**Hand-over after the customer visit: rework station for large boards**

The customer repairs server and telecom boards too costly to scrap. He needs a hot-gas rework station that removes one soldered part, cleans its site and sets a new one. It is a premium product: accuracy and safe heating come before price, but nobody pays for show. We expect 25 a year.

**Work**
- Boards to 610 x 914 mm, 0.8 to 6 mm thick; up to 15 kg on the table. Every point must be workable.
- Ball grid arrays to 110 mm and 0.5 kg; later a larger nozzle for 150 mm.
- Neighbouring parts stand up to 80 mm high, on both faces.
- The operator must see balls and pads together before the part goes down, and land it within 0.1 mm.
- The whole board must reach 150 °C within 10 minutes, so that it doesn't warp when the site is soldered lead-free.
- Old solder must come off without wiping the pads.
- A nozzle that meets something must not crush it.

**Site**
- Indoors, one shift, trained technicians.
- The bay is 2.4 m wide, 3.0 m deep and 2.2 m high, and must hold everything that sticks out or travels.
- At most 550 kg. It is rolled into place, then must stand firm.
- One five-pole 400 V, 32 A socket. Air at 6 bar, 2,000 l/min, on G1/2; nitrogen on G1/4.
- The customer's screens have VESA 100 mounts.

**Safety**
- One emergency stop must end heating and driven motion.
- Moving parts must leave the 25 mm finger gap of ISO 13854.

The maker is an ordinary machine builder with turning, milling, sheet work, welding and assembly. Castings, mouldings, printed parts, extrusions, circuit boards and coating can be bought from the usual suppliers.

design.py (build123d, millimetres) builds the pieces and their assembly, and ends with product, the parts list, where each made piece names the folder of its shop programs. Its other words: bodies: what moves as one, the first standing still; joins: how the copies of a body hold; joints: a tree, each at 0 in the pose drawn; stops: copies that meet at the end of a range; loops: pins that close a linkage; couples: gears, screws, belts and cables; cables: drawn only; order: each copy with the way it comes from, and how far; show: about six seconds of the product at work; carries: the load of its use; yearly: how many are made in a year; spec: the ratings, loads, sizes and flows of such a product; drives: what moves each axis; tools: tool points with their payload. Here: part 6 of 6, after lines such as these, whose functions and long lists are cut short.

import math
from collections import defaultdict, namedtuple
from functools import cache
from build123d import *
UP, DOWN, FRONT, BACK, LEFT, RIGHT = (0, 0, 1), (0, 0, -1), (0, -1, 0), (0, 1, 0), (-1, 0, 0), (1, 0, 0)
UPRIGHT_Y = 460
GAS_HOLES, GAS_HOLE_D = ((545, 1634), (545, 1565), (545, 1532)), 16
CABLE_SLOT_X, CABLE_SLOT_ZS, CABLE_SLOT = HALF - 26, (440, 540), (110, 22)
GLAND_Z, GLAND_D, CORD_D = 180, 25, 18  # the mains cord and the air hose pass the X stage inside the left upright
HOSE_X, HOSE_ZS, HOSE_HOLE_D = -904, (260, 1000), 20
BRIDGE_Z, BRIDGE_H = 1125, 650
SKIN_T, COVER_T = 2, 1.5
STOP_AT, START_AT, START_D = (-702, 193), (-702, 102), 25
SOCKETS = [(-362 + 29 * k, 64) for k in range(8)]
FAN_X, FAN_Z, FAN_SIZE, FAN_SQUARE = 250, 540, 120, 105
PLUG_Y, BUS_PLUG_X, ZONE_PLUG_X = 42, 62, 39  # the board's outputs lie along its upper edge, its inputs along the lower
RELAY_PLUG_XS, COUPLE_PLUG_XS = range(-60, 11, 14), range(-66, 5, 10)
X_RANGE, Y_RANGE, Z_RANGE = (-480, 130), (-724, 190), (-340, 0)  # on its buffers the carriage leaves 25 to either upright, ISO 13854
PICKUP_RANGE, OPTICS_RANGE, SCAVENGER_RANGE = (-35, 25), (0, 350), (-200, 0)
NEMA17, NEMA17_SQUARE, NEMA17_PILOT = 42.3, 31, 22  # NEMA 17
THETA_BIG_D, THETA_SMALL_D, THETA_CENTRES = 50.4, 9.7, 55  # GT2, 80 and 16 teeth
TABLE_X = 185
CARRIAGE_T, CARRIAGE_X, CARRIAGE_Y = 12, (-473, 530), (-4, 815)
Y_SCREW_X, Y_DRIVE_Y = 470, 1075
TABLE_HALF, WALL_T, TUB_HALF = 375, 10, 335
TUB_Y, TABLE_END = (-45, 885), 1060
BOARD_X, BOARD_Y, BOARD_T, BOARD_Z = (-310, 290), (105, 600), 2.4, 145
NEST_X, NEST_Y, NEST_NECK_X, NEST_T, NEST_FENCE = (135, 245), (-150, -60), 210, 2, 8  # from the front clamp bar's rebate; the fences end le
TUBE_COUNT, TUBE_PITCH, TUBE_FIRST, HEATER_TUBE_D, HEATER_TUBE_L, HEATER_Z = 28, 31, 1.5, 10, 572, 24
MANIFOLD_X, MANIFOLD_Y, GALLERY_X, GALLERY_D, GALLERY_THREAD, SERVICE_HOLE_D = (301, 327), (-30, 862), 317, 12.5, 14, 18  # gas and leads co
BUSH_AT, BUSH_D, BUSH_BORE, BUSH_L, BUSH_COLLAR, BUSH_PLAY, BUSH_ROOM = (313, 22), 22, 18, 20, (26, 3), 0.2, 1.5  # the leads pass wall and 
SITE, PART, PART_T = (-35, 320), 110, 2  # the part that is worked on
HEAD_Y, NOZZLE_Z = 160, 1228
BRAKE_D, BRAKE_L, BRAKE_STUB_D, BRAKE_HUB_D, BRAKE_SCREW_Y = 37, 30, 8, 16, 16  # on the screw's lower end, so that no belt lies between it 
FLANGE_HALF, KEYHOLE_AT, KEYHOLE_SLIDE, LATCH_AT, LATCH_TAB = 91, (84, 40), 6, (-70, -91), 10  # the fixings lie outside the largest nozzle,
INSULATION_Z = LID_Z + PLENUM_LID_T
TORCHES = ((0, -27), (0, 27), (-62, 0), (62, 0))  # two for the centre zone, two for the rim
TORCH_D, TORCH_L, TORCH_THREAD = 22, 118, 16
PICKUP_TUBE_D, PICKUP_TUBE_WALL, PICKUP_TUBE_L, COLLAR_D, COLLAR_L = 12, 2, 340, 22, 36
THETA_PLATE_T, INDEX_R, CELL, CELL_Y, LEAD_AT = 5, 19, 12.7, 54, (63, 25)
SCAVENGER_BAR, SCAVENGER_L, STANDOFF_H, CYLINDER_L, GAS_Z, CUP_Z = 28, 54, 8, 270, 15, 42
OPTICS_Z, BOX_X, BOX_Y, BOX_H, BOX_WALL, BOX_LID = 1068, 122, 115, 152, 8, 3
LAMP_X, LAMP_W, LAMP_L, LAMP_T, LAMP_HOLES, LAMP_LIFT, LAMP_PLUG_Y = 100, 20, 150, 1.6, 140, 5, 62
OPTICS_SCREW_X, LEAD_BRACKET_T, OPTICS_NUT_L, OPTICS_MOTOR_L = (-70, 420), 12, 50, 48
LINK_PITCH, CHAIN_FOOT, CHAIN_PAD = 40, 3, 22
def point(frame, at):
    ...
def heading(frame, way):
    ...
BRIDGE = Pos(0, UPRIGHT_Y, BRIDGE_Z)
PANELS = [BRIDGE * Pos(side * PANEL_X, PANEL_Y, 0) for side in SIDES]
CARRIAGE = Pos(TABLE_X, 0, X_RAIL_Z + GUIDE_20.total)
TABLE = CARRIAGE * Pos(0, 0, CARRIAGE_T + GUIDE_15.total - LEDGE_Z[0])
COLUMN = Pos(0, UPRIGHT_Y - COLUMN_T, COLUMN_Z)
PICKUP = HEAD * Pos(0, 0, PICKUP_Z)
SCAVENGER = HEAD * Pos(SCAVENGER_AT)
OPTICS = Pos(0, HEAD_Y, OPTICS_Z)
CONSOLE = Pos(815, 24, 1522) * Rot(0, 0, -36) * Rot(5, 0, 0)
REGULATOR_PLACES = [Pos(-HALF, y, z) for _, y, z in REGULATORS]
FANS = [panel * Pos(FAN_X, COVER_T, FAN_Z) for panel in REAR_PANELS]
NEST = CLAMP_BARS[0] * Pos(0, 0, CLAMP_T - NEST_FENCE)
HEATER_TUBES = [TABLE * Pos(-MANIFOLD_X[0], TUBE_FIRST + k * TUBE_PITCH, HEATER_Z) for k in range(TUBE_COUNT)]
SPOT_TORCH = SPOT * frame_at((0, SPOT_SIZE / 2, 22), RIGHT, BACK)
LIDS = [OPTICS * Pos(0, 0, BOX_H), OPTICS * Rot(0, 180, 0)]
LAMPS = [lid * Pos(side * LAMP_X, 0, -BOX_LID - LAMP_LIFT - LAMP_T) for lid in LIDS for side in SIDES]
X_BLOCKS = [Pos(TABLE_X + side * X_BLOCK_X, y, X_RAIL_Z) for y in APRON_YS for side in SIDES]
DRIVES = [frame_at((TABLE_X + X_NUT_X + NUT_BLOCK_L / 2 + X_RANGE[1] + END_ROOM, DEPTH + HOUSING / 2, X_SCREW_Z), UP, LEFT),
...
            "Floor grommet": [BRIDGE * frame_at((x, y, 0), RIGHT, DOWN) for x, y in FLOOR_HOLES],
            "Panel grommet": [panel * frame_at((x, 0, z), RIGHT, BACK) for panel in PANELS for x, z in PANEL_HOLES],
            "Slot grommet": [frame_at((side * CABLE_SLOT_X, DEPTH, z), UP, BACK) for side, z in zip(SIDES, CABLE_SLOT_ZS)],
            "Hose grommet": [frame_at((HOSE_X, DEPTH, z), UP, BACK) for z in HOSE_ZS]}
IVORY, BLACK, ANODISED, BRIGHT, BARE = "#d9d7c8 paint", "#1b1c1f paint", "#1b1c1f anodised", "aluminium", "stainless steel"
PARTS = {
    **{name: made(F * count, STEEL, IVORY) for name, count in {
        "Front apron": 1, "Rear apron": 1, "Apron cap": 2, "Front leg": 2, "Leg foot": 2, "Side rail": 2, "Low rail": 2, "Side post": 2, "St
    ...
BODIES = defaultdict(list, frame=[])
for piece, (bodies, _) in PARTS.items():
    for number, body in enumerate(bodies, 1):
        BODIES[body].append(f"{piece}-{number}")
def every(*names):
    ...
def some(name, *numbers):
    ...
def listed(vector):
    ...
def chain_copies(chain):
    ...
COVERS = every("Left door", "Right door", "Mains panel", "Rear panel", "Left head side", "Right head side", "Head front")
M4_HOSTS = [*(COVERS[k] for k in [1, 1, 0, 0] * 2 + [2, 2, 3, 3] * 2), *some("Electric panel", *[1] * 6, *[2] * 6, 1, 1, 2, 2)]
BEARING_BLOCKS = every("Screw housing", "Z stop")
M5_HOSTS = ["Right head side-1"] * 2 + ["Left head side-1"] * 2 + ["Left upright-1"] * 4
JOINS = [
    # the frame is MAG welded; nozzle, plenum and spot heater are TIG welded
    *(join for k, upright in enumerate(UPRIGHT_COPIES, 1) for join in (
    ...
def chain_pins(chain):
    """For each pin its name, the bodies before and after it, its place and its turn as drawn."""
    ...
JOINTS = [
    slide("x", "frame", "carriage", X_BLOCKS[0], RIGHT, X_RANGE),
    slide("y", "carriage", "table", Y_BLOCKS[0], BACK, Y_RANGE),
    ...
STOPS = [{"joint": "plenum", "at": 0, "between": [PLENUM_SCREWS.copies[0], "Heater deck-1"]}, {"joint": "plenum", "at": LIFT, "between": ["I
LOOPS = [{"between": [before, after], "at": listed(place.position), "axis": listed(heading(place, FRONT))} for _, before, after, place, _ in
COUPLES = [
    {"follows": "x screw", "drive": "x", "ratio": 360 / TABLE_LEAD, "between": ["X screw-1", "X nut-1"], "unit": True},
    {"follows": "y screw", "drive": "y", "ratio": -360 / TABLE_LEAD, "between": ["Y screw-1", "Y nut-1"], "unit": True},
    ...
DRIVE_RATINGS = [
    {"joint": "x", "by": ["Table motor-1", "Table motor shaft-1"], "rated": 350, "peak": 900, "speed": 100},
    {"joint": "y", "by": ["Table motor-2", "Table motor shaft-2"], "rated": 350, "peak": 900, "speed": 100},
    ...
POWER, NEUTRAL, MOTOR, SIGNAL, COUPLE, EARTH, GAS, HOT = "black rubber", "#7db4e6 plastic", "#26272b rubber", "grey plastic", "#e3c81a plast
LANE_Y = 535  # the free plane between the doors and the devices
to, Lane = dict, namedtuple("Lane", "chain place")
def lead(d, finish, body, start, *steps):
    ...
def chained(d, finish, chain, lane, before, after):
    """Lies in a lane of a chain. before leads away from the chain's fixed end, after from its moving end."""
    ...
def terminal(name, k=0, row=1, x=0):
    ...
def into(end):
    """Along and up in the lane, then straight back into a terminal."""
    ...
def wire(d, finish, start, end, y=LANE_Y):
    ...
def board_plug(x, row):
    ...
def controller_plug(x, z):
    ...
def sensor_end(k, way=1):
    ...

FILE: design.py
def to_carriage(d, finish, lane, layer, source, after):
    """From the bridge down the left upright, out of its slot, and round into the X chain. layer: its place in the flat bundle."""
    return chained(d, finish, X_CHAIN, lane, [to(x=lane[1] - 440), to(z=CABLE_SLOT_ZS[0] - 44 + layer), to(x=-CABLE_SLOT_X), to(y=512 + layer), to(z=1305), into(source)], after)


def to_table(d, finish, lane, layer, source, after=None):
    """On from the X chain through the power chain, and into the table's terminal box."""
    u, v = lane
    return to_carriage(d, finish, lane, layer, source, [to(x=-280), to(x=-150, y=860 - u), to(x=POWER_CHAIN.foot.position.X + u), Lane(POWER_CHAIN, (-u, -v)), *(after or [to(y=1000 + u), to(x=BOX_FACE_X)])])


def to_head(d, finish, lane, source, after, y=LANE_Y):
    """From the bridge through the right door and up into the Z chain."""
    return chained(d, finish, Z_CHAIN, lane, [to(z=BRIDGE_Z + DOOR_HOLE[1] - lane[0]), to(x=DOOR_HOLE[0] + lane[1]), to(y=y), into(source)], after)


def from_below(y, z, end):
    """Into the right upright's slot, up, and through its window into the bridge."""
    return [to(z=z), to(x=CABLE_SLOT_X), to(y=y), to(z=1305), into(end)]


def through_panel(k, x, z, end, y=LANE_Y):
    """From behind an electric panel through one of its holes."""
    side, number = divmod(k, len(PANEL_HOLES))
    hole = point(PANELS[side], (PANEL_HOLES[number][0] + x, 0, PANEL_HOLES[number][1] + z))
    return [to(x=hole.X, z=hole.Z), to(y=y), into(end)]


def floor_hole(k, x, y):
    return to(x=FLOOR_HOLES[k][0] + x, y=UPRIGHT_Y + FLOOR_HOLES[k][1] + y)


def computer_port(x, z):
    return point(COMPUTER, (x, 295, z))


def to_computer(y, z, port):
    """From the lane down the right upright and under the bench."""
    return [to(x=810, z=1305), to(x=CABLE_SLOT_X), to(z=z), to(y=860), to(x=port.X), to(y=y), to(y=500, z=port.Z), port]


HEAD_JUNCTION_X, HEAD_JUNCTION_Y, JUNCTION_TOP = HEAD_TERMINALS.position + (18, -34, 70)
TORCH_TOP, TORCH_LEADS = NOZZLE_Z + INSULATION_Z + TORCH_L, (187, 160, 133, 112)
LAMP_PLUGS = [[point(lamp, (0, y, 0)) for y in both(LAMP_PLUG_Y)] for lamp in LAMPS]
MAINS_END, NEUTRAL_END = terminal("Mains terminals", row=-1), terminal("Heater terminals", x=-46)
CONSOLE_WAY = [Vector(corner) for corner in ((877, 400, 1300), (866, 400, 1217), (836, 400, 1150), (784, 410, 1110), (725, 480, 1104), (793, 550, 1104), (793, 690, 1104))]

MAINS_CABLES = [
    lead(CORD_D, POWER, "frame", MAINS_PLUG.position, to(y=925), to(x=-CABLE_SLOT_X, z=GLAND_Z), to(y=740), to(x=-893, y=640), to(y=496), to(z=1290), to(x=MAINS_END.X, z=MAINS_END.Z), MAINS_END),
    *(wire(12, POWER, point(MAIN_SWITCH, (x, 0, -COVER_T - SWITCH_DEPTH)), end, y) for x, end, y in ((8, terminal("Mains terminals"), 548), (-8, terminal("Breaker", row=-1), 533))),
    wire(10, POWER, terminal("Breaker", x=-18), terminal("Contactor"), 570), wire(6, POWER, terminal("Breaker", x=-6), terminal("Control breaker"), 595),
    wire(6, POWER, terminal("Control breaker", row=-1, x=6), terminal("Contactor", 1), 550),
    wire(6, POWER, terminal("Control breaker", row=-1), terminal("Logic supply", row=-1), 515), wire(6, POWER, terminal("Contactor", 1, -1), terminal("Motor supply", row=-1)),
    *(wire(6, POWER, terminal("Contactor", 0, -1, 12 * k - 12), terminal("Heater relay", 2 * k, x=-12), 556 + 7 * k) for k in range(3)),
    *(wire(6, POWER, terminal("Heater relay", k, x=10), terminal("Heater relay", k + 1, x=-12), 585) for k in range(0, 6, 2)),
    lead(6, NEUTRAL, "frame", terminal("Breaker", x=27), to(y=600), to(z=1555), to(x=NEUTRAL_END.X), into(NEUTRAL_END)),
    *(wire(4, POWER, terminal("Heater relay", k, -1, 12), terminal("Heater terminals", x=15 * k - 38), 545 + 5 * k) for k in range(6)),
    wire(4, POWER, terminal("Heater relay", 5, x=10), terminal("Tip controller"), 585), wire(4, POWER, terminal("Tip controller", row=-1, x=5), terminal("Heater terminals", x=46), 577),
    *(lead(4, EARTH, "frame", point(lug, (22, 0, 2)), to(z=1238), to(y=512), into(terminal("Mains terminals", row=-1, x=x))) for lug, x in zip(LUGS, (-20, -14))),
    lead(4, EARTH, "frame", point(LUGS[2], (22, 0, 2)), to(x=-800), into(terminal("Mains terminals", row=-1, x=-24))),
    *(lead(4, EARTH, "frame", point(lug, (22, 0, 2)), to(z=1370), to(y=516 + 6 * k), into(terminal("Mains terminals", row=-1, x=12 + 5 * k))) for k, lug in enumerate(LUGS[4:6])),
    *(lead(4, EARTH, "frame", point(lug, (22, 0, 2)), to(z=1370), to(y=750), *through_panel(3 * k, 14, -14, terminal("Mains terminals", row=-1, x=22 - 38 * k), 545 + 6 * k)) for k, lug in enumerate(LUGS[6:8])),
    lead(7, POWER, "frame", terminal("Control breaker", row=-1, x=-5), to(y=510), to(x=-740, z=1360), to(x=700), *to_computer(720, 505, computer_port(-40, 40))),
]
LOGIC_CABLES = [
    wire(6, POWER, terminal("Motor supply"), terminal("Stepper drive", x=-8), 545),
    *(wire(5, POWER, terminal("Stepper drive", k, x=8), terminal("Stepper drive", k + 1, x=-8), 600) for k in range(5)),
    *(wire(4, SIGNAL, controller_plug(12 * k - 55, 35), terminal("Stepper drive", k, -1, 10), 540 + 4 * k) for k in range(6)),
    wire(5, POWER, terminal("Logic supply", x=10), terminal("Signal terminals", x=-75), 525), wire(4, POWER, terminal("Logic supply", x=-10), terminal("Safety relay", row=-1, x=-6)),
    wire(8, SIGNAL, terminal("Signal terminals", row=-1, x=75), controller_plug(-55, -30), 570), wire(4, POWER, terminal("Signal terminals", x=75), terminal("Lamp driver"), 600),
    wire(3, SIGNAL, terminal("Safety relay", x=-6), terminal("Contactor", 1, x=9), 566), wire(3, SIGNAL, terminal("Safety relay"), terminal("Temperature limiter", x=-12), 566),
    wire(3, SIGNAL, terminal("Temperature limiter", x=12), terminal("Contactor", x=16), 558), wire(3, SIGNAL, terminal("Safety relay", x=6), terminal("Dump valve", x=8), 553),
    wire(3, SIGNAL, terminal("Safety relay", row=-1, x=-10), controller_plug(-40, -30), 528),
    wire(4, SIGNAL, terminal("Signal terminals", x=-67), terminal("Temperature limiter", row=-1, x=12), 540), wire(3, SIGNAL, terminal("Valve island", x=-85), terminal("Temperature limiter", row=-1, x=-12), 556),
    wire(3, COUPLE, terminal("Signal terminals", x=-82), terminal("Tip controller", row=-1, x=-5), 592),
    wire(5, SIGNAL, BRIDGE.position + (STOP_AT[0], 42, STOP_AT[1]), terminal("Safety relay", row=-1), 540),
    lead(4, SIGNAL, "frame", BRIDGE.position + (START_AT[0], 30, START_AT[1] + 10), to(z=1275), to(y=530), into(terminal("Safety relay", row=-1, x=7))),
    wire(6, SIGNAL, terminal("Signal terminals", row=-1, x=-75), board_plug(BUS_PLUG_X, 1), 555),
    wire(6, COUPLE, terminal("Signal terminals", row=-1, x=-82), board_plug(ZONE_PLUG_X, -1), 563),
    *(wire(3, SIGNAL, board_plug(x, 1), terminal("Heater relay", k, -1, -12), 512 + 3 * k) for k, x in enumerate(RELAY_PLUG_XS)),
    *(lead(2, COUPLE, "frame", BRIDGE.position + (x, 18, z), to(y=494), to(z=1245), to(y=620), into(board_plug(plug, -1))) for plug, (x, z) in zip(COUPLE_PLUG_XS, SOCKETS)),
    wire(7, SIGNAL, terminal("Signal terminals", x=-60), terminal("Valve island", x=75), 552),
    *(wire(3, SIGNAL, terminal("Valve island", x=62 - 8 * k), terminal("Vacuum ejector", k, x=6), 600 - 6 * k) for k in range(2)),
    lead(3, POWER, "frame", point(FANS[0], (0, 12, -FAN_SIZE / 2)), to(z=1500), *through_panel(0, -18, 12, terminal("Logic supply", row=-1, x=12), 560)),
    lead(3, POWER, "frame", point(FANS[1], (0, 12, -FAN_SIZE / 2)), to(z=1500), *through_panel(3, 0, 0, terminal("Signal terminals", row=-1, x=-62), 600)),
    lead(6, SIGNAL, "frame", controller_plug(30, -35), to(y=520), *to_computer(700, 516, computer_port(-20, 80))),
]
FRAME_CABLES = [
    lead(8, MOTOR, "frame", point(MOTORS[0], (0, 0, -90)), to(x=700), *from_below(548, 560, terminal("Stepper drive", 0, -1, -8))),
    *(lead(3, SIGNAL, "frame", sensor_end(k, way), *from_below(y, z, terminal("Signal terminals", row=-1, x=x))) for k, way, y, z, x in ((0, -1, 556, 572, 60), (1, 1, 561, 578, 52))),
    lead(8, MOTOR, "frame", point(MOTORS[2], (0, 24, -63)), to(y=UPRIGHT_Y + ROOF_HOLE[1]), to(z=1545), to(x=100, y=545), into(terminal("Stepper drive", 2, -1, -8))),
    lead(3, SIGNAL, "frame", sensor_end(4), to(z=1800), to(x=66), to(y=560, z=1790), to(x=6.5, y=UPRIGHT_Y + ROOF_HOLE[1]), to(z=1480), into(terminal("Signal terminals", x=-45))),
    *(lead(3, SIGNAL, "frame", start, *out, to(x=side * 26, y=COLUMN.position.Y - 1.8), to(z=1794), to(x=side * 72), to(y=570, z=1786), to(x=side * 4.6, y=UPRIGHT_Y + ROOF_HOLE[1] + 4.6), to(z=z), *rest, into(end))
      for side, start, out, z, rest, end in ((1, sensor_end(9) + (0, 1.7, 0), [], 1490, [], terminal("Signal terminals", x=-38)),
                                             (-1, point(BRAKE, (-BRAKE_D / 2, 0, 4)), [to(x=-30)], 1555, [to(x=100, y=560)], terminal("Stepper drive", 2, -1, 2)))),
    lead(5, MOTOR, "frame", point(LEAD_BRACKETS[1], (-14, 0, -OPTICS_MOTOR_L)), to(x=FLOOR_HOLES[0][0]), floor_hole(0, 0, 0), *through_panel(4, 0, 0, terminal("Stepper drive", 5, -1, -8), 580)),
    *(lead(3, SIGNAL, "frame", sensor_end(5 + k), to(x=sensor_end(5 + k).X + 12), to(y=UPRIGHT_Y + FLOOR_HOLES[0][1] + 8 * k - 4), floor_hole(0, 10, 8 * k - 4), *through_panel(4, 10, 8 * k - 4, terminal("Signal terminals", row=-1, x=44 - 8 * k), 590 + 5 * k)) for k in range(2)),
    lead(8, POWER, "frame", point(CONSOLE, (-150, 26, -110)), point(CONSOLE, (-150, 26, -150)), *CONSOLE_WAY, floor_hole(1, -8, 0),
         to(z=1400), to(x=PANELS[1].position.X + PANEL_HOLES[2][0], z=BRIDGE_Z + PANEL_HOLES[2][1]), to(y=574), *to_computer(680, 528, computer_port(0, 110))),
    lead(4, POWER, "frame", point(CONSOLE, (-157, 26, -110)), point(CONSOLE, (-157, 26, -150)), *(corner + (-8, 0, 4) for corner in CONSOLE_WAY), floor_hole(1, -12, -7),
         to(z=1400), *through_panel(5, -20, 0, terminal("Signal terminals", row=-1, x=67), 620)),
    lead(3, POWER, "frame", point(KEYBOARD, (-120, 62, 6)), point(KEYBOARD, (-120, 80, 6)), point(CONSOLE, (-160, 24, -170)), point(CONSOLE, (-135, 26, -150)), point(CONSOLE, (-135, 26, -110))),
    lead(3, POWER, "frame", point(CONSOLE, (40, 26, -164)), point(CONSOLE, (40, 26, -110))),
]
JUNCTION_X, JUNCTION_END = JUNCTION.position.X + 18, JUNCTION.position.Y + 70
BOX_FACE_X, BOX_FACE_Y = HEATER_BOX.position.X - HEATER_BOX_HALF, TABLE_END - HEATER_BOX_D
SIDE_HOLE, SPOT_HOLE = point(TABLE, (-TUB_HALF, *SIDE_CABLE_HOLE)), point(TABLE, (SPOT_HOSE_HOLE[0], BOX_FACE_Y, SPOT_HOSE_HOLE[1]))
ELBOW_PORT, PLATE_TOP = point(GAS_INLET, (ELBOW_L - 14, 0, ELBOW_Z)), CARRIAGE.position.Z + CARRIAGE_T
TABLE_CABLES = [
    *(to_table(6.5, POWER, lane, 45 + 7 * k, terminal("Heater terminals", row=-1, x=-7 * k)) for k, lane in enumerate(((3, -3.5), (10, 3.5), (10, -3.5), (17, 3.5), (17, -3.5)))),
    to_table(4, EARTH, (3, 3.5), 38, terminal("Heater terminals", row=-1, x=-40)),
    to_table(6, GAS, (-17, -6), 31, terminal("Valve island", row=-1, x=-70)),
    to_table(BANK_TUBE_D, GAS, (-7, -5), 12, terminal("Valve island", row=-1, x=-55), [to(y=1012), to(z=ELBOW_PORT.Z), to(y=ELBOW_PORT.Y), ELBOW_PORT]),
    to_carriage(8, MOTOR, (-5, 6.5), 0, terminal("Stepper drive", 1, -1, -8),
                [to(x=-150), to(x=-50, y=886, z=720.5), to(x=120), to(x=200, z=714), to(x=MOTORS[1].position.X), to(y=1295, z=700), to(z=MOTORS[1].position.Z), point(MOTORS[1], (0, 0, -90))]),
    to_carriage(7, SIGNAL, (-16.5, 6), 23, terminal("Signal terminals", row=-1, x=-50), [to(x=-225), to(z=770), to(y=600), to(y=465, z=752), to(x=JUNCTION_X)]),
    *(lead(5, finish, "carriage", (SIGNAL_CHAIN.foot.position.X - u, JUNCTION_END, SIGNAL_CHAIN.foot.position.Z), Lane(SIGNAL_CHAIN, (u, 0)), to(y=670 - u), to(x=-260, z=SIDE_HOLE.Z + u), to(x=SIDE_HOLE.X - 27),
           to(y=SIDE_HOLE.Y), to(x=BOX_FACE_X)) for finish, u in ((COUPLE, 4), (SIGNAL, -4))),
    *(lead(3, SIGNAL, "carriage", sensor_end(2 + k), to(x=TABLE_X + Y_SCREW_X + 38, z=PLATE_TOP + 1.7), to(y=438 + 4 * k), to(x=TABLE_X + 280), to(x=TABLE_X + 250, z=PLATE_TOP - 6),
           to(x=TABLE_X - 250), to(x=TABLE_X - 280, z=PLATE_TOP + 1.7), to(x=-270), to(x=-300, z=PLATE_TOP + 9), to(x=JUNCTION_X)) for k in range(2)),
    *(lead(d, HOT, "table", point(TABLE, (BUSH_AT[0], MANIFOLD_Y[1], BUSH_AT[1] + z)), to(y=BOX_FACE_Y)) for d, z in ((12, -2.8), (5, 6.2))),
    *(lead(3, HOT, "table", point(place, (ELEMENT_END, 0, 0)), to(x=TABLE_X + MANIFOLD_X[0])) for place in HEATER_TUBES),
    lead(12, BARE, "table", SPOT_HOLE, to(y=700), point(SPOT_TORCH, (0, 0, TORCH_L + 90)), point(SPOT_TORCH, (0, 0, TORCH_L))),
    lead(4, EARTH, "table", point(LUGS[-1], (22, 0, 2)), to(x=BOX_FACE_X + 20), to(y=BOX_FACE_Y)),
]
CYLINDER_FACE, CUP_NIPPLE, TIP_PORT = point(SCAVENGER, (0, -15, 0)), point(SOLDER_CUP, (0, 0, CUP_L + 14)), point(TIP_HEATER, (0, 0, TIP_HEATER_L))
HEAD_CABLES = [
    *(to_head(d, finish, (u, 5.5), source, [to(z=z), to(x=-60), to(x=-92, y=220, z=z - 26), to(x=HEAD_JUNCTION_X)], y) for d, finish, u, z, y, source in (
        (9, POWER, 15, 1709, 530, terminal("Heater terminals", row=-1, x=20)), (7, SIGNAL, 6, 1705, 550, terminal("Signal terminals", x=-30)),
        (6, GAS, -1.5, 1703, 521, terminal("Valve island", row=-1, x=-35)), (6, GAS, -8.5, 1701, 521, terminal("Valve island", row=-1, x=-20)))),
    to_head(6, GAS, (-15.5, 5.5), terminal("Vacuum ejector", 1, -1), [to(z=1703), to(x=34, y=190), to(x=40, y=110), to(x=CYLINDER_FACE.X + 16), to(z=1560), "scavenger",
                                                                     to(z=CUP_NIPPLE.Z), to(x=CUP_NIPPLE.X, y=135), CUP_NIPPLE], 521),
    to_head(5, MOTOR, (14, -6), terminal("Stepper drive", 4, -1, -8), [to(z=1716), to(y=95), to(x=-100), to(x=-150, y=120, z=1650), "pickup", to(x=-120, y=HEAD_Y, z=1630), to(x=-THETA_CENTRES - NEMA17 / 2)], 556),
    to_head(4, GAS, (7, -6), terminal("Vacuum ejector", 0, -1), [to(z=1723), to(y=110), to(z=1752), "pickup", to(x=0, y=HEAD_Y), point(VACUUM_PORT, (0, 0, 3))], 514),
    to_head(5, MOTOR, (-2, -6), terminal("Stepper drive", 3, -1, -8), [to(z=1711), to(x=32, y=172), to(x=LEAD_AT[0], y=140), to(z=1745), point(LEAD_MOTOR, (0, NEMA17 / 2, -17))], 563),
    *(to_head(4, GAS, (u, -6), terminal("Valve island", row=-1, x=x), [to(z=1722), to(y=y), to(x=CYLINDER_FACE.X), to(z=z), to(y=CYLINDER_FACE.Y)], 514) for u, x, y, z in ((-9, 10, 125, 1590), (-15, 22, 132, 1690))),
    to_head(4, GAS, (-12, -0.7), terminal("Valve island", row=-1, x=34), [to(z=1717), to(x=26, y=180), to(y=118), to(x=CYLINDER_FACE.X), to(z=1560), to(y=CYLINDER_FACE.Y)], 509),
    to_head(4, GAS, (-5, -0.7), terminal("Valve island", row=-1, x=-5), [to(z=1717), to(x=20, y=178), to(y=100), to(x=TIP_PORT.X), to(z=1560), "scavenger", to(z=TIP_PORT.Z), TIP_PORT], 509),
    *(lead(6, HOT, "head", (-121 - 7 * k, HEAD_JUNCTION_Y, TORCH_TOP + 21), to(y=y), *([to(x=x)] if x > 0 else []), "plenum", to(x=x, y=HEAD_Y if x > 0 else y), to(z=TORCH_TOP))
      for k, (x, y) in enumerate(zip((0, -62, 0, 62), TORCH_LEADS))),
    *(lead(4, HOT, "head", (-121 - 7 * k, HEAD_JUNCTION_Y + 15, HEAD_TERMINALS.position.Z - 70), to(z=TORCH_TOP - 13), to(y=y), "plenum", *([to(x=x), to(y=HEAD_Y - TORCH_D / 2)] if x > 0 else [to(x=x - TORCH_D / 2)]))
      for k, (x, y) in enumerate(zip((0, -62, 0, 62), TORCH_LEADS))),
    lead(3, SIGNAL, "head", sensor_end(7, -1), to(z=1600), to(x=HEAD_JUNCTION_X)),
    lead(4, HOT, "scavenger", point(TIP_HEATER, (TIP_HEATER_D / 2, 0, TIP_HEATER_L - 18)), to(x=157), to(y=200), to(z=1490), "head", to(z=1544), to(x=80), to(x=50, y=226), to(x=-70), to(x=-95, z=1566), to(x=HEAD_JUNCTION_X)),
    lead(3, EARTH, "scavenger", point(TIP_HEATER, (0, -TIP_HEATER_D / 2, TIP_HEATER_L - 24)), to(z=1440), to(x=157), to(y=206), to(z=1490), "head", to(z=1536), to(x=80), to(x=50, y=233), to(x=-70), to(x=-95, z=1562), to(x=HEAD_JUNCTION_X)),
    lead(3, EARTH, "head", (HEAD_JUNCTION_X - 3, HEAD_JUNCTION_Y + 24, HEAD_TERMINALS.position.Z - 70), to(z=TORCH_TOP - 21), to(y=HEAD_Y), "plenum", to(x=TORCHES[2][0] - TORCH_D / 2)),
    to_head(4, EARTH, (2.75, -6), terminal("Heater terminals", row=-1, x=40), [to(z=1708), to(y=177), to(x=-40), to(x=-80, z=1740), to(x=-132), to(y=232), to(z=JUNCTION_TOP)], 508),
    lead(4, EARTH, "head", point(LUGS[3], (22, 0, 2)), to(z=1732), to(y=228, z=1714), to(z=JUNCTION_TOP)),
    *(lead(4, EARTH, "head", point(lug, (22, 0, 2)), to(z=1745 + 7 * k), to(x=-143 + 6 * k, y=90), to(y=217), to(z=JUNCTION_TOP)) for k, lug in enumerate(LUGS[8:10])),

    lead(4, EARTH, "head", point(LUGS[10], (22, 0, 2)), to(y=165), to(y=220, z=1750), to(z=JUNCTION_TOP)),
    lead(3, SIGNAL, "head", point(SCAVENGER, (-24, 5, 30)), to(x=60), to(x=30, z=1552), to(x=-70), to(x=-95, z=1580), to(x=HEAD_JUNCTION_X)),
    lead(3, SIGNAL, "head", point(SCAVENGER, (-24, 5, CYLINDER_L - 20)), to(x=96), to(z=1559), to(x=-70), to(x=-95, z=1587), to(x=HEAD_JUNCTION_X)),
    lead(4, SIGNAL, "head", point(HEIGHT_SENSOR, (0, -15, HEIGHT_SENSOR_T / 2)), to(z=1400), to(x=HEIGHT_LEAD_AT[0], z=1500), to(z=NOZZLE_Z + HEIGHT_LEAD_AT[1]), to(y=238), to(x=-70), to(x=-95, z=1574), to(x=HEAD_JUNCTION_X)),
    lead(3, SIGNAL, "head", point(TOUCH_SENSORS[0], (0, 0, 8)), to(x=-146.5), to(z=HEAD_TERMINALS.position.Z - 70)),
    lead(3, SIGNAL, "head", point(TOUCH_SENSORS[1], (0, 0, 8)), to(x=120), to(z=1590), to(x=-138), to(y=HEAD_JUNCTION_Y)),
    lead(3, SIGNAL, "pickup", point(PICKUP, (-9, CELL_Y, CELL_Z + 7)), to(x=-45), to(x=-60, y=208, z=1625), "head", to(x=-80, y=225, z=1640), to(x=HEAD_JUNCTION_X)),
    lead(3, SIGNAL, "pickup", sensor_end(8, -1), to(x=-33), to(y=202), to(x=-50, y=208, z=1622), "head", to(x=-80, y=225, z=1615), to(x=HEAD_JUNCTION_X)),
]
LAMP_HOLE, CAMERA_HOLE = (point(OPTICS, (x, side * BOX_Y, z)) for (x, z), side in zip(BOX_CABLE_HOLES, (1, -1)))
OPTICS_CABLES = [
    chained(5, POWER, OPTICS_CHAIN, (4, 0), [to(x=862), to(y=763), to(x=FLOOR_HOLES[1][0]), to(z=1200), to(x=808, z=1528), to(y=566), *to_computer(660, 538, computer_port(20, 140))],
            [to(x=130), to(y=400), to(z=LAMP_HOLE.Z - 3.5), to(x=LAMP_HOLE.X, y=330), to(y=HEAD_Y + 20.5), to(y=HEAD_Y - 32, z=OPTICS_Z + BOX_H / 2 - 32), to(x=CAMERA_HOLE.X, y=85, z=CAMERA_HOLE.Z), to(y=CAMERA.position.Y + 29)]),
    *(chained(4, SIGNAL, OPTICS_CHAIN, (-4, v), [to(x=854 + v), to(y=747 + v), to(x=FLOOR_HOLES[1][0] + 6 + v), to(z=1200), *through_panel(5, -12, 8 + v, terminal("Lamp driver", row=-1, x=2 * v), 590 + v)],
              [to(x=140 + v), to(y=406), to(z=LAMP_HOLE.Z + 3.5), to(x=LAMP_HOLE.X + 0.8 * v, y=330), to(y=HEAD_Y + 96), to(y=HEAD_Y + 86, z=plug.Z + 14 * way), to(x=LAMP_X, y=plug.Y), plug])
      for v, plug, way in ((-3, LAMP_PLUGS[1][1], -1), (3, LAMP_PLUGS[2][1], 1))),
    *(lead(2.5, SIGNAL, "optics", a, to(z=a.Z + 10 * way), to(y=HEAD_Y - 90), to(x=b.X), to(y=b.Y), b) for a, b, way in ((LAMP_PLUGS[1][0], LAMP_PLUGS[0][0], -1), (LAMP_PLUGS[2][0], LAMP_PLUGS[3][0], 1))),
]
NITROGEN_OUT, AIR_TOP, AIR_IN = point(REGULATOR_PLACES[0], (-39, -41, 0)), point(REGULATOR_PLACES[1], (-40, -26, 36)), point(REGULATOR_PLACES[1], (-46, 132, 0))
GAS_TUBES = [
    lead(10, GAS, "frame", NITROGEN_OUT, to(y=GAS_HOLES[0][0]), to(x=-840), to(x=-540), into(terminal("Valve island", x=-70))),
    *(lead(10, GAS, "frame", AIR_TOP + (-15 * k, 6 * k, 0), to(z=AIR_TOP.Z + 16), to(y=y, z=z), to(x=-840), into(end))
      for k, ((y, z), end) in enumerate(zip(GAS_HOLES[:0:-1], (terminal("Valve island", x=-30), terminal("Dump valve", x=-5))))),
    wire(6, GAS, terminal("Dump valve", row=-1), terminal("Valve island", row=-1, x=85), 572),
    *(wire(4, GAS, terminal("Valve island", row=-1, x=75 - 10 * k), terminal("Vacuum ejector", k, x=-5), 590 - 8 * k) for k in range(2)),
    lead(14, POWER, "frame", AIR_IN, to(y=870), to(z=1230), to(x=HOSE_X, z=1080), to(z=HOSE_ZS[1]), to(y=740), to(x=-914, z=880), to(z=380), to(x=HOSE_X, z=HOSE_ZS[0]), to(y=870),
         to(x=-850, z=160), to(z=7), to(y=1000)),
]
CABLES = [*MAINS_CABLES, *LOGIC_CABLES, *FRAME_CABLES, *TABLE_CABLES, *HEAD_CABLES, *OPTICS_CABLES, *GAS_TUBES]

# ---------------------------------------------------------------- order of assembly
def put(copies, way=UP, travel=60, **more):
    return {"put": [copies] if isinstance(copies, str) else list(copies), "from": listed(way), "travel": travel, **more}


def one_by_one(copies, way=UP, travel=60):
    return [put(copy, way, travel) for copy in copies]


def screwed(*joints, travel=0):
    """A step for each direction from which these screws come."""
    steps = []
    for screws in joints:
        ways = defaultdict(list)
        for copy, place in zip(screws.copies, screws.places):
            ways[tuple(listed(heading(place, UP)))].append(copy)
        steps += [put(copies, way, travel or screws.grip + screws.reach + screws.sunk + 2) for way, copies in ways.items()]
    return steps


def built(name, steps, way=UP, travel=100, **more):
    """A group that is put together aside, and the step that brings it in."""
    return [{"group": name, "steps": steps}, put("@" + name, way, travel, **more)]


def bearing(name, number):
    return [f"{name} inner ring-{number}", f"{name} outer ring-{number}"]


def dowelled(k):
    """A bearing block, with its two dowels pressed in."""
    return [put(BEARING_BLOCKS[k]), put(some("Housing dowel", 2 * k + 1, 2 * k + 2), heading(PINS[k][0], UP), 20)]


def screw_unit(k, axis):
    """A ball screw with its nut block, housings and bearings, and for the table its motor."""
    ahead, behind_ = heading(DRIVES[k], UP), heading(DRIVES[k], DOWN)
    steps = [put(every(f"{axis} screw", f"{axis} nut")), put(f"Nut block-{k + 1}", heading(NUTS[k], UP), 1200), *screwed(NUT_SCREWS[k]),
             *[put(f"Buffer-{k + 1}", behind_, 90)] * (k < 2), *built(f"{axis} housing", dowelled(k), behind_, 80), put(f"Bearing shim-{k + 1}", behind_),
             *(put(bearing("Screw bearing", 2 * k + n), behind_) for n in (2, 1)), put(f"Lock nut-{k + 1}", behind_, 40)]
    if k < 2:
        steps += [put(f"Buffer-{k + 4}", ahead), *built(f"{axis} far housing", dowelled(k + 3), ahead, 60), put(bearing("Bearing", k + 1), ahead, 20), put(f"Circlip-{k + 1}", ahead, 20),
                  put(f"Motor spacer-{k + 1}", behind_), put(f"Coupling-{k + 1}", behind_), *screwed(COUPLING_SCREWS[k][0], travel=30),
                  put([f"Table motor-{k + 1}", f"Table motor shaft-{k + 1}"], behind_, 30), *screwed(MOTOR_SCREWS[k], COUPLING_SCREWS[k][1])]
    return steps


def sensor(k):
    return [put(f"Limit sensor-{k + 1}", heading(SENSORS[k], UP), 40), *screwed(SENSOR_SCREWS[k], travel=40)]


def nutted(host):
    """A sheet and its clinch nuts."""
    return [put(host), *(put(nut, heading(place, UP), 10) for nut, place, other in zip(every("Clinch nut M4", "Clinch nut M5"), M4_NUTS + M5_NUTS, M4_HOSTS + M5_HOSTS) if other == host)]


def lugged(k, fastener):
    return one_by_one([f"Earth lug-{k + 1}", f"Lock washer-{k + 1}", fastener], heading(LUGS[k], UP), 20)


def earthed(k):
    """A cover with its clinch nuts and its earth stud."""
    return [*nutted(COVERS[k]), put(f"Earth stud-{k + 1}", heading(COVER_EARTHS[k], DOWN), 15), *lugged(len(LUG_SCREWS) + k, f"Stud nut-{k + 1}")]


def belted(belt):
    """The belt is a closed loop, laid over its pulleys with the motor slid forward, and tensioned in the motor's slots"""
    return {"put": [belt], "in_place": "wound"}


def chain_in(chain, screws, travel=0):
    """A chain comes with its links snapped together, and is laid in whole; its cables are tied down at both ends"""
    return [*({"put": [copy], "in_place": "threaded"} for copy in chain_copies(chain)), *screwed(*screws, travel=travel)]


def railed(screws, places, blocks, shift):
    """A rail's screws; the blocks are pushed along the rail for those that they cover."""
    covered = [copy for copy, place in zip(screws.copies, screws.places) if any((place.position - other.position).length < 50 for other in places)]
    way = heading(places[0], UP)
    return [put([copy for copy in screws.copies if copy not in covered], way, 40), put(covered, way, 40, aside={copy: listed(heading(places[0], RIGHT) * shift) for copy in blocks})]


OUTWARD = {1: LEFT, 2: RIGHT}
UPRIGHT_STEPS = {1: [*nutted("Left upright-1"), put(every("Guard pad"), RIGHT), put("Gland nut-1", FRONT)], 2: [put("Right upright-1"), put("Arm pad-1", LEFT)]}
FRAME_STEPS = [
    put("Bridge beam-1"), put("Centre post-1", FRONT), put("Column pad-1", FRONT), put("Stretcher-3", BACK), put(every("Optics rail pad"), DOWN), put("Bridge floor-1", DOWN),
    *(step for k, steps in UPRIGHT_STEPS.items() for step in (put(f"Upright liner-{k}", OUTWARD[k]), *built(f"upright {k}", steps, OUTWARD[k], 60), put(f"Upright foot-{k}", DOWN))),
    put("Bridge roof-1"), put("Stretcher-1", FRONT), put("Stretcher-2", BACK), put("Rear apron-1", BACK),
    *(put(every(name), FRONT) for name in ("Low rail", "Side rail", "Side post", "Bench bearer", "Front apron", "Front leg", "Leg foot")),
    put(every("Front rail pad", "Rear rail pad")), *(put(f"Apron cap-{k}", OUTWARD[k]) for k in (1, 2)), put("Computer shelf-1", path=[[0, 0, 10], [-60, 0, 0], [0, -900, 0]]),
    *(put([f"{name}-{k}" for name in ("Caster plate", "Caster", "Caster foot", "Caster leveller", "Caster wheel")], DOWN, 20) for k in range(1, 5)),
    put(every("Rivet nut"), UP, 15), put("Bench top-1"), *screwed(BENCH_SCREWS, APRON_SCREWS),
    put(["Front X rail-1", *some("X block", 1, 2)]), put(["Rear X rail-1", *some("X block", 3, 4)]),
    *railed(FRONT_RAIL_SCREWS, X_BLOCKS[:2], some("X block", 1, 2), -120), *railed(REAR_RAIL_SCREWS, X_BLOCKS[2:], some("X block", 3, 4), -120),
    *built("X drive", screw_unit(0, "X"), BACK), *screwed(HOUSING_SCREWS[0]), *sensor(0), *sensor(1),
    *built("nut riser", [put("Nut riser-1"), put("Limit flag-1", BACK), *screwed(FLAG_SCREWS)]),
    *built("chain shelf", [put("Chain shelf-1"), put("X tray-1")], BACK), *screwed(X_SHELF_SCREWS), put("Cable gland-1", BACK, 20),
    *(put(every(name), heading(GROMMETS[name][0], UP), 15) for name in ("Tube grommet", "Roof grommet", "Floor grommet", "Slot grommet", "Hose grommet")),
    put(every("Loop guard"), LEFT), *(put(GUARD_SCREWS.copies[k::2], RIGHT, path=[[70, 0, 0], [0, way, 0]]) for k, way in enumerate((-500, 500))),
    put(every("Nitrogen regulator", "Nitrogen filter bowl"), LEFT, 150), put(every("Air regulator", "Air filter bowl", "Port plug"), LEFT, 150), *screwed(*REGULATOR_SCREWS),
]
HEATER_STEPS = [put("Gas manifold-1"), *one_by_one(every("Sealing ring", "Gallery plug"), FRONT, 15), put(every("Restrictor"), RIGHT, 20), put(every("Heater tube"), RIGHT, 20), put(every("Heating element"), RIGHT, HEATER_TUBE_L)]
SPOT_STEPS = [put("Spot base-1"), put("Spot plenum-1"), put("Spot grille-1"), put("Spot heater-1", BACK, 20), put("Spot bar-1", DOWN), put("Nut strip-1", DOWN), *screwed(SPOT_SCREWS)]
TABLE_STEPS = [
    put("Table front-1"), put("Front bar-1", FRONT), *screwed(FRONT_BAR_SCREWS, TRIM_SCREWS, FRONT_PAIR_SCREWS), put(every("Left side", "Right side"), BACK), *screwed(FRONT_SCREWS),
    put("Rear wall-1", UP, 130), *screwed(REAR_WALL_SCREWS), *lugged(len(LUGS) - 1, TABLE_EARTH_SCREW.copies[0]), put(every("Bumper"), FRONT, 20),
    put("Heater pan-1", DOWN), put(every("Pan spacer"), DOWN, 40), *screwed(PAN_SCREWS), put("Heater mat-1", UP, 130),
    *built("heater tubes", HEATER_STEPS, UP, 130), put("Terminal bar-1", UP, 130), *screwed(MANIFOLD_SCREWS, MANIFOLD_END_SCREWS), put(every("Gas elbow", "Lead bush"), BACK, 60),
    *one_by_one(every("Foam core", "Heater gasket", "Heater cloth", "Heater cover"), UP, 130), *screwed(HEATER_COVER_SCREWS), put("Table floor-1", DOWN), *screwed(FLOOR_SCREWS),
    put(every("Support strip"), UP, 80), *screwed(STRIP_SCREWS), *built("spot heater", SPOT_STEPS), *screwed(SPOT_BAR_SCREW),
    put(every("Support bar")), *screwed(SUPPORT_SCREWS), put(every("Support pin"), UP, 20),
    put("Left ledge-1", LEFT), put("Right ledge-1", RIGHT), *screwed(LEDGE_SCREWS), put("Chain arm-1", LEFT), *screwed(SIGNAL_ARM_SCREWS),
    put(every("Y rail"), DOWN), *screwed(Y_RAIL_SCREWS),
]
# The Y drive is let down on its dowels first; the nut arm lies over its nut, and the clamp rail and top rail over the arm's screws.
TABLE_TOP_STEPS = [
    put("Nut arm-1", RIGHT, 160), *screwed(NUT_ARM_SCREWS, Y_NUT_SCREWS), put("Clamp rail-1", RIGHT), *screwed(CLAMP_RAIL_SCREWS, travel=160), *one_by_one(every("Clamp block"), BACK, 1000),
    put(every("Left top rail", "Right top rail")), *screwed(TOP_RAIL_SCREWS), put("Rear bar-1", BACK), *screwed(REAR_BAR_SCREWS),
    put("Heater junction box-1", UP, 160), *screwed(HEATER_BOX_SCREWS),
]
CARRIAGE_STEPS = [
    put("Carriage plate-1"), put(every("Carriage beam", "Chain lug"), DOWN), *built("chain hanger", [put("Chain hanger-1"), put("Power tray-1")], DOWN), *screwed(BEAM_SCREWS, *HANGER_SCREWS),
    *sensor(2), *sensor(3), put("Signal tray-1"), *screwed(SIGNAL_TRAY_SCREWS), put(every("Y block")), put(every("Block sleeve"), DOWN, 40), put(every("Block washer"), DOWN, 15), *screwed(*Y_BLOCK_SCREWS),
]
STAGE_STEPS = [
    *built("carriage", CARRIAGE_STEPS), *screwed(X_BLOCK_SCREWS, travel=50), *screwed(X_NUT_SCREWS), *built("table", TABLE_STEPS, FRONT, 1200),
    *built("Y drive", screw_unit(1, "Y")), *screwed(HOUSING_SCREWS[1]), *TABLE_TOP_STEPS,
    put("Screw cover-1"), *screwed(SCREW_COVER_SCREWS), put("Junction block-1"), *screwed(JUNCTION_SCREWS, travel=160), put("Side housing-1", UP, 130), *screwed(*SIDE_HOUSING_SCREWS),
    *chain_in(X_CHAIN, X_CHAIN_SCREWS), *chain_in(SIGNAL_CHAIN, SIGNAL_CHAIN_SCREWS, travel=180), *chain_in(POWER_CHAIN, POWER_CHAIN_SCREWS),
    put(every("Clamp bar")), put(every("Guide shoe"), RIGHT, 30), put(every("Lock shoe"), LEFT, 30), *screwed(CLAMP_BLOCK_SCREWS, SHOE_SCREWS, LOCK_SCREWS),
    put("Part nest-1"), *screwed(NEST_SCREWS), put("Work board-1"), put(every("Board finger"), UP, 20), *screwed(FINGER_SCREWS, travel=80),
]
PICKUP_STEPS = [
    put("Spindle block-1"), put(bearing("Bearing", 3), DOWN, 20), put("Bearing spacer-1", UP, 40), put("Wave washer-1", UP, 20), put(bearing("Bearing", 4), UP, 20),
    *built("spindle", [put("Spindle-1"), put("Tube seal-1", DOWN, 30), put("Pickup tube-1", DOWN, 40), *screwed(SPINDLE_SCREWS)], DOWN, 70), put("Spindle shim-1", UP, 30),
    put("Rotation plate-1"), *screwed(THETA_PLATE_SCREWS), *sensor(8), put(every("Rotation motor", "Rotation motor shaft"), DOWN, 30), *screwed(THETA_MOTOR_SCREWS),
    put(every("Spindle pulley", "Rotation pulley"), UP, 30), *one_by_one(every("End washer", "Vacuum fitting"), UP, 20), *screwed(*THETA_PULLEY_SCREWS), belted("Rotation belt-1"),
    put("Load cell-1"), *screwed(CELL_SCREWS),
]
TOP_HEATER_STEPS = [
    put("Plenum floor-1"), put(every("Zone ring", "Centre sleeve", "Plenum wall")), *one_by_one(every("Plenum lid", "Insulation block", "Heater deck")),
    *screwed(PLENUM_SCREWS, NOZZLE_SCREWS), put(every("Top heater"), UP, 70),
]
NOZZLE_STEPS = [put("Nozzle baffle-1"), put("Nozzle half-1", FRONT), put("Nozzle half-2", BACK), put("Nozzle flange-1")]
SCAVENGER_STEPS = [
    put(every("Scavenger cylinder", "Scavenger rods")), put(every("Ceramic standoff"), DOWN, 20), put("Scavenger body-1", DOWN, 20), *screwed(SCAVENGER_SCREWS),
    put("Scavenger tip-1", DOWN, 40), put("Gas sleeve-1", DOWN, 130), put(every("Tip heater", "Solder cup"), FRONT, 20), put("Cup filter-1", FRONT, 20), *screwed(*TIP_SCREWS),
]
HEAD_STEPS = [
    put("Head plate-1", FRONT), *screwed(ARM_FRONT_SCREWS), put("Chain spacer-1", FRONT), put("Pickup rail-1", FRONT), *screwed(PICKUP_RAIL_SCREWS), *one_by_one(every("Pickup block")[::-1], DOWN, 130),
    *screwed(PICKUP_STOP_SCREWS), *sensor(7), put("Pickup plate-1", FRONT), *screwed(PICKUP_BLOCK_SCREWS),
    *built("pickup", PICKUP_STEPS, FRONT), *screwed(SPINDLE_BLOCK_SCREWS),
    *built("pickup drive", [put("Motor shelf-1"), put(every("Pickup motor", "Pickup lead screw"), UP, 120), *screwed(LEAD_MOTOR_SCREWS),
                            put("Nut plate-1", DOWN), put("Pickup nut-1", DOWN), *screwed(LEAD_NUT_SCREWS)], FRONT, path=[[0, 0, 1], [0, -100, 0]]),
    *screwed(LEAD_SHELF_SCREWS, NUT_PLATE_SCREWS), put(every("Heater cheek"), FRONT), *screwed(CHEEK_SCREWS),
    *built("top heater", TOP_HEATER_STEPS, DOWN, 320), *screwed(DECK_SCREWS), *(put(copy, heading(place, UP), 40) for copy, place in zip(every("Touch sensor"), TOUCH_SENSORS)), put("Suction cup-1", DOWN, 20),
    *built("nozzle", NOZZLE_STEPS, DOWN, path=[[0, -KEYHOLE_SLIDE, 0], [0, 0, -6], [0, KEYHOLE_SLIDE, 0], [0, 0, -150]]), put("Nozzle latch-1", UP, 12),
    put("Junction block-2", FRONT), *screwed(HEAD_TERMINAL_SCREWS), *lugged(3, HEAD_EARTH_SCREW.copies[0]),
    *built("scavenger", SCAVENGER_STEPS, FRONT), *screwed(CYLINDER_SCREWS), put("Height sensor-1", BACK), *screwed(HEIGHT_SENSOR_SCREWS),
]

COLUMN_STEPS = [
    put(every("Dowel"), FRONT, 30), put("Column plate-1", FRONT), *screwed(COLUMN_SCREWS),
    put(every("Z rail"), FRONT), *screwed(Z_RAIL_SCREWS), *one_by_one(every("Z block"), UP, 400), *sensor(4), *sensor(9),
    *built("Z drive", [*screw_unit(2, "Z"), put("Buffer-3", DOWN, 100), put(bearing("End bearing", 2), DOWN, 100), *built("Z stop", dowelled(5), DOWN)], FRONT),
    *screwed(HOUSING_SCREWS[2], Z_STOP_SCREWS),
    put(every("Screw brake", "Brake hub"), DOWN, 45), put(BRAKE_SCREWS.copies, DOWN, path=[[0, 0, -60], [0, -600, 0]]), *screwed(BRAKE_HUB_SCREW),
    *built("Z motor", [put("Top plate-1"), put(every("Z motor", "Z motor shaft"), DOWN, 40), *screwed(Z_MOTOR_SCREWS), put(every("Motor nut"), DOWN, 110)], UP, 120), *screwed(TOP_PLATE_SCREWS),
    put(every("Z screw pulley", "Z motor pulley"), UP, 30), *screwed(*Z_PULLEY_SCREWS), belted("Z belt-1"), put("Belt cap-1", UP, 70), *screwed(CAP_SCREWS),
    put(every("Block pad"), FRONT), put("Z carriage-1", FRONT), *screwed(Z_BLOCK_SCREWS, Z_NUT_SCREWS), put("Chain plate-1", FRONT), *screwed(CHAIN_PLATE_SCREWS),
    *built("head", [put(every("Head arm")), *HEAD_STEPS], FRONT), *screwed(ARM_REAR_SCREWS),
    *chain_in(Z_CHAIN, Z_CHAIN_SCREWS),
    *built("left cover", earthed(4), LEFT), *built("right cover", earthed(5), RIGHT),
    *screwed(COVER_SIDE_SCREWS), *built("front cover", earthed(6), FRONT, 220), *screwed(COVER_FRONT_SCREWS, COVER_TOP_SCREWS),
]


def lamp_lid(k):
    way = heading(LIDS[k], UP)
    return [*built(f"lamp lid {k + 1}", [put(f"Box lid-{k + 1}"), put(some("Lamp standoff", *range(4 * k + 1, 4 * k + 5)), way, 12),
                                         put(some("Lamp board", 2 * k + 1, 2 * k + 2), -way), *screwed(LAMP_SCREWS[k])], way), *screwed(LID_SCREWS[k])]


BOX_STEPS = [
    put("Optics arm-1"), put("Box rear-1", FRONT), *screwed(BOX_ARM_SCREWS), put(every("Mirror adjuster", "Mirror spring"), BACK, 15), put("Mirror block-1", FRONT), *screwed(MIRROR_SCREWS),
    put("Rear mirror-1", FRONT), put("Box front-1", FRONT),
    put("Box side-1", LEFT), put("Box side-2", RIGHT), *screwed(BOX_SCREWS), put(every("Splitter bearer"), UP, 160), *screwed(BEARER_SCREWS), put("Beam splitter-1", UP, 160),
    *lamp_lid(0), *lamp_lid(1), put("Light shield-1"), *screwed(SHIELD_SCREWS),
    *built("camera", [put("Camera housing-1"), put(every("Camera", "Fold prism"), BACK), *screwed(CAMERA_SCREWS), put("Polariser knob-1", FRONT, 20)], FRONT), *screwed(CAMERA_BOX_SCREWS),
]
OPTICS_STEPS = [
    put(every("Optics rail"), DOWN), put(OPTICS_RAIL_SCREWS.copies, DOWN, path=[[0, 0, -40], [0, -700, 0]]), *one_by_one(every("Optics block")[::-1], LEFT, 400), *sensor(5), *sensor(6),
    *built("optics box", BOX_STEPS, DOWN, 100), *screwed(OPTICS_BLOCK_SCREWS),
    *built("optics drive", [put("Lead bracket-2"), put(every("Optics motor", "Optics lead screw"), RIGHT, 520), *screwed(OPTICS_MOTOR_SCREWS), put("Optics nut-1", LEFT, 130),
                            put("Optics nut block-1", LEFT, 130), *screwed(OPTICS_NUT_SCREWS), put(bearing("End bearing", 1), LEFT, 20), put("Lead bracket-1", LEFT, 20)], DOWN),
    *screwed(LEAD_BRACKET_SCREWS, OPTICS_NUT_BLOCK_SCREWS), put(every("Fixed angle", "Moving angle"), DOWN), *screwed(OPTICS_ANGLE_SCREWS[0]),
    put(OPTICS_ANGLE_SCREWS[1].copies, DOWN, path=[[0, 0, -60], [0, -700, 0]]), *chain_in(OPTICS_CHAIN, OPTICS_CHAIN_SCREWS, travel=60),
    put("Optics tray-1", DOWN), *screwed(OPTICS_TRAY_SCREWS),
]


def panel_steps(k, board):
    return [*nutted(f"Electric panel-{k + 1}"), put([f"Earth nut-{k + 1}", *some("Panel grommet", *range(3 * k + 1, 3 * k + 4))], BACK, 15),
            put(some("DIN rail", 2 * k + 1, 2 * k + 2), FRONT), *screwed(DIN_SCREWS[k]),
            *(put(every(device[0]), FRONT, 20) for device in DEVICES if device[-2] // 2 == k),
            put(some("Board spacer", *range(4 * k + 1, 4 * k + 5)), BACK, 20), put(board, FRONT), *screwed(IO_SCREWS[k]), *lugged(k, EARTH_SCREWS.copies[k])]


def rear_steps(k):
    return [*earthed(2 + k), put(f"Fan-{k + 1}", FRONT), *screwed(FAN_SCREWS[k])]


ELECTRIC_STEPS = [
    *built("power panel", panel_steps(0, "Heater control board-1"), BACK, 260), *built("motion panel", panel_steps(1, "Motion controller-1"), BACK, 260), *screwed(PANEL_TOP_SCREWS, PANEL_FOOT_SCREWS),
    *lugged(2, FRAME_EARTH_SCREW.copies[0]),
    *built("mains panel", [*rear_steps(0), put("Switch handle-1", BACK, 20), put("Main switch-1", FRONT, 20)], BACK), *built("rear panel", rear_steps(1), BACK),
    *built("left door", [*earthed(0), put(every("Stop button", "Stop plate"), FRONT), put(every("Start button", "Start bezel", "Start plate"), FRONT), put(every("Button nut"), BACK),
                         put(every("Thermocouple socket"), FRONT, 25)], FRONT),
    *built("right door", [*earthed(1), put("Edge strip-1", FRONT, 15)], FRONT), *screwed(*DOOR_SCREWS, *REAR_SCREWS),
]
TOWARD = heading(CONSOLE, FRONT)
CONSOLE_STEPS = [
    put("Monitor arm-1", RIGHT), *screwed(WALL_PLATE_SCREWS), put("Console post-1", TOWARD), put(every("Monitor", "Screen"), TOWARD), *screwed(VESA_SCREWS),
    put("Keyboard tray-1", TOWARD), put(every("Lamp control", "Lamp knob"), TOWARD), *screwed(TRAY_SCREWS, KNOB_BOX_SCREW), put("Keyboard-1", heading(KEYBOARD, UP), 20), *screwed(KEYBOARD_SCREWS),
    put("Computer-1", FRONT, 450), put("Mains plug-1", BACK),
]
ORDER = [*FRAME_STEPS, *STAGE_STEPS, *ELECTRIC_STEPS, *COLUMN_STEPS, *OPTICS_STEPS, *CONSOLE_STEPS]

# The new part is picked from the nest and turned while it hangs under the nozzle. The table brings the site, the optics slide in, and the part is trimmed to the pads' image;
# they withdraw, the nozzle comes down, and the part is set down and reflowed. Then the scavenger cleans a site beside it.
PICK = point(NEST, (NEST_X[0] + NEST_T + PART / 2, NEST_Y[1] - NEST_T - PART / 2, NEST_T + PART_T))
CUP_LIP, TIP_END = point(TUBE_TOP, (0, 0, -PICKUP_TUBE_L - SUCTION_CUP_L)), point(SCAVENGER_FOOT, (0, 0, TIP_Z[0] + SCAVENGER_RANGE[0]))
CYCLE = [
    ({"x": -PICK.X, "y": HEAD_Y - PICK.Y, "optics": OPTICS_RANGE[1]}, 0.9),
    ({"z": PICK.Z - CUP_LIP.Z - PICKUP_RANGE[0], "pickup": PICKUP_RANGE[0]}, 0.7),
    ({"z": 0, "rotation": 90}, 0.7),
    ({"x": -TABLE_X - SITE[0], "y": HEAD_Y - SITE[1], "pickup": -2}, 0.7),
    ({"optics": 0}, 0.5),
    ({"rotation": 94}, 0.3),
    ({"optics": OPTICS_RANGE[1]}, 0.5),
    ({"z": Z_RANGE[0] + 5}, 0.8),
    ({"pickup": -15}, 0.3),
    ({"z": TABLE.position.Z + BOARD_Z + 1 - TIP_END.Z, "pickup": 0}, 0.4),
    ({"scavenger": SCAVENGER_RANGE[0]}, 0.4),
    ({"y": HEAD_Y - SITE[1] - 60}, 0.4),
]
# chain, its axis, the way in which that moves its end, and two idle pins that take up what the rolling bend leaves over
ROLLING = ((X_CHAIN, "x", -1, (7, 12)), (SIGNAL_CHAIN, "y", 1, (10, 14)), (POWER_CHAIN, "y", 1, (11, 16)), (Z_CHAIN, "z", 1, (2, 5)), (OPTICS_CHAIN, "optics", -1, (16, 22)))


def rolled(chain, travel, idle):
    """How far a chain's pins have turned after its moving end has gone so far."""
    return {pin[0]: round(turn - pin[-1], 2) for k, (pin, turn) in enumerate(zip(chain_pins(chain), chain.rolled(travel))) if k not in (*idle, chain.closing)}


SHOW, pose = [], defaultdict(float)
for goal, seconds in CYCLE:
    count = math.ceil(max(abs(goal.get(axis, pose[axis]) - pose[axis]) for _, axis, *_ in ROLLING) / 2 / LINK_PITCH) or 1
    for left in range(count, 0, -1):
        move = {axis: round(pose[axis] + (value - pose[axis]) / left, 2) for axis, value in goal.items()}
        pose.update(move)
        for chain, axis, way, idle in ROLLING:
            move.update(rolled(chain, way * pose[axis], idle) if axis in goal else {})
        SHOW.append({"move": move, "seconds": round(seconds / count, 2), "steady": count > 1})

product = {
    "name": "Large-board rework station",
    "yearly": 25,
    "pieces": {name: spec if "bought" in spec else {"folder": name.lower().replace(" ", "_"), **spec} for name, (_, spec) in PARTS.items()},
    "bodies": dict(BODIES),
    "joins": JOINS,
    "joints": JOINTS,
    "stops": STOPS,
    "loops": LOOPS,
    "couples": COUPLES,
    "drives": DRIVE_RATINGS,
    "tools": [{"on": "Suction cup-1", "at": listed(CUP_LIP), "payload_kg": 0.5},
              {"on": "Clamp bar-1", "at": listed(point(TABLE, (*SITE, BOARD_Z))), "payload_kg": 15}],
    "cables": CABLES,
    "order": ORDER,
    "show": SHOW,
    "carries": [{"on": every("Clamp bar"), "newtons": 150}],
    "spec": {"grams": 400000, "volts": 400, "watts": 17500, "mates": [["Console post-1", "VESA 100"]],
             "hot": {copy: heat for names, heat in ((("Top heater", "Spot heater"), 450), (("Heating element", "Tip heater"), 400), (("Heater relay",), 70), (("Heater terminals",), 45)) for copy in every(*names)},
             "flows": [{"of": "air", "bar": 0.8, "in": listed(point(TUBE_TOP, (0, 0, 2 - PICKUP_TUBE_L - SUCTION_CUP_L))), "out": listed(point(VACUUM_PORT, (0, 0, 14))), "bore": 1.5}]},
}
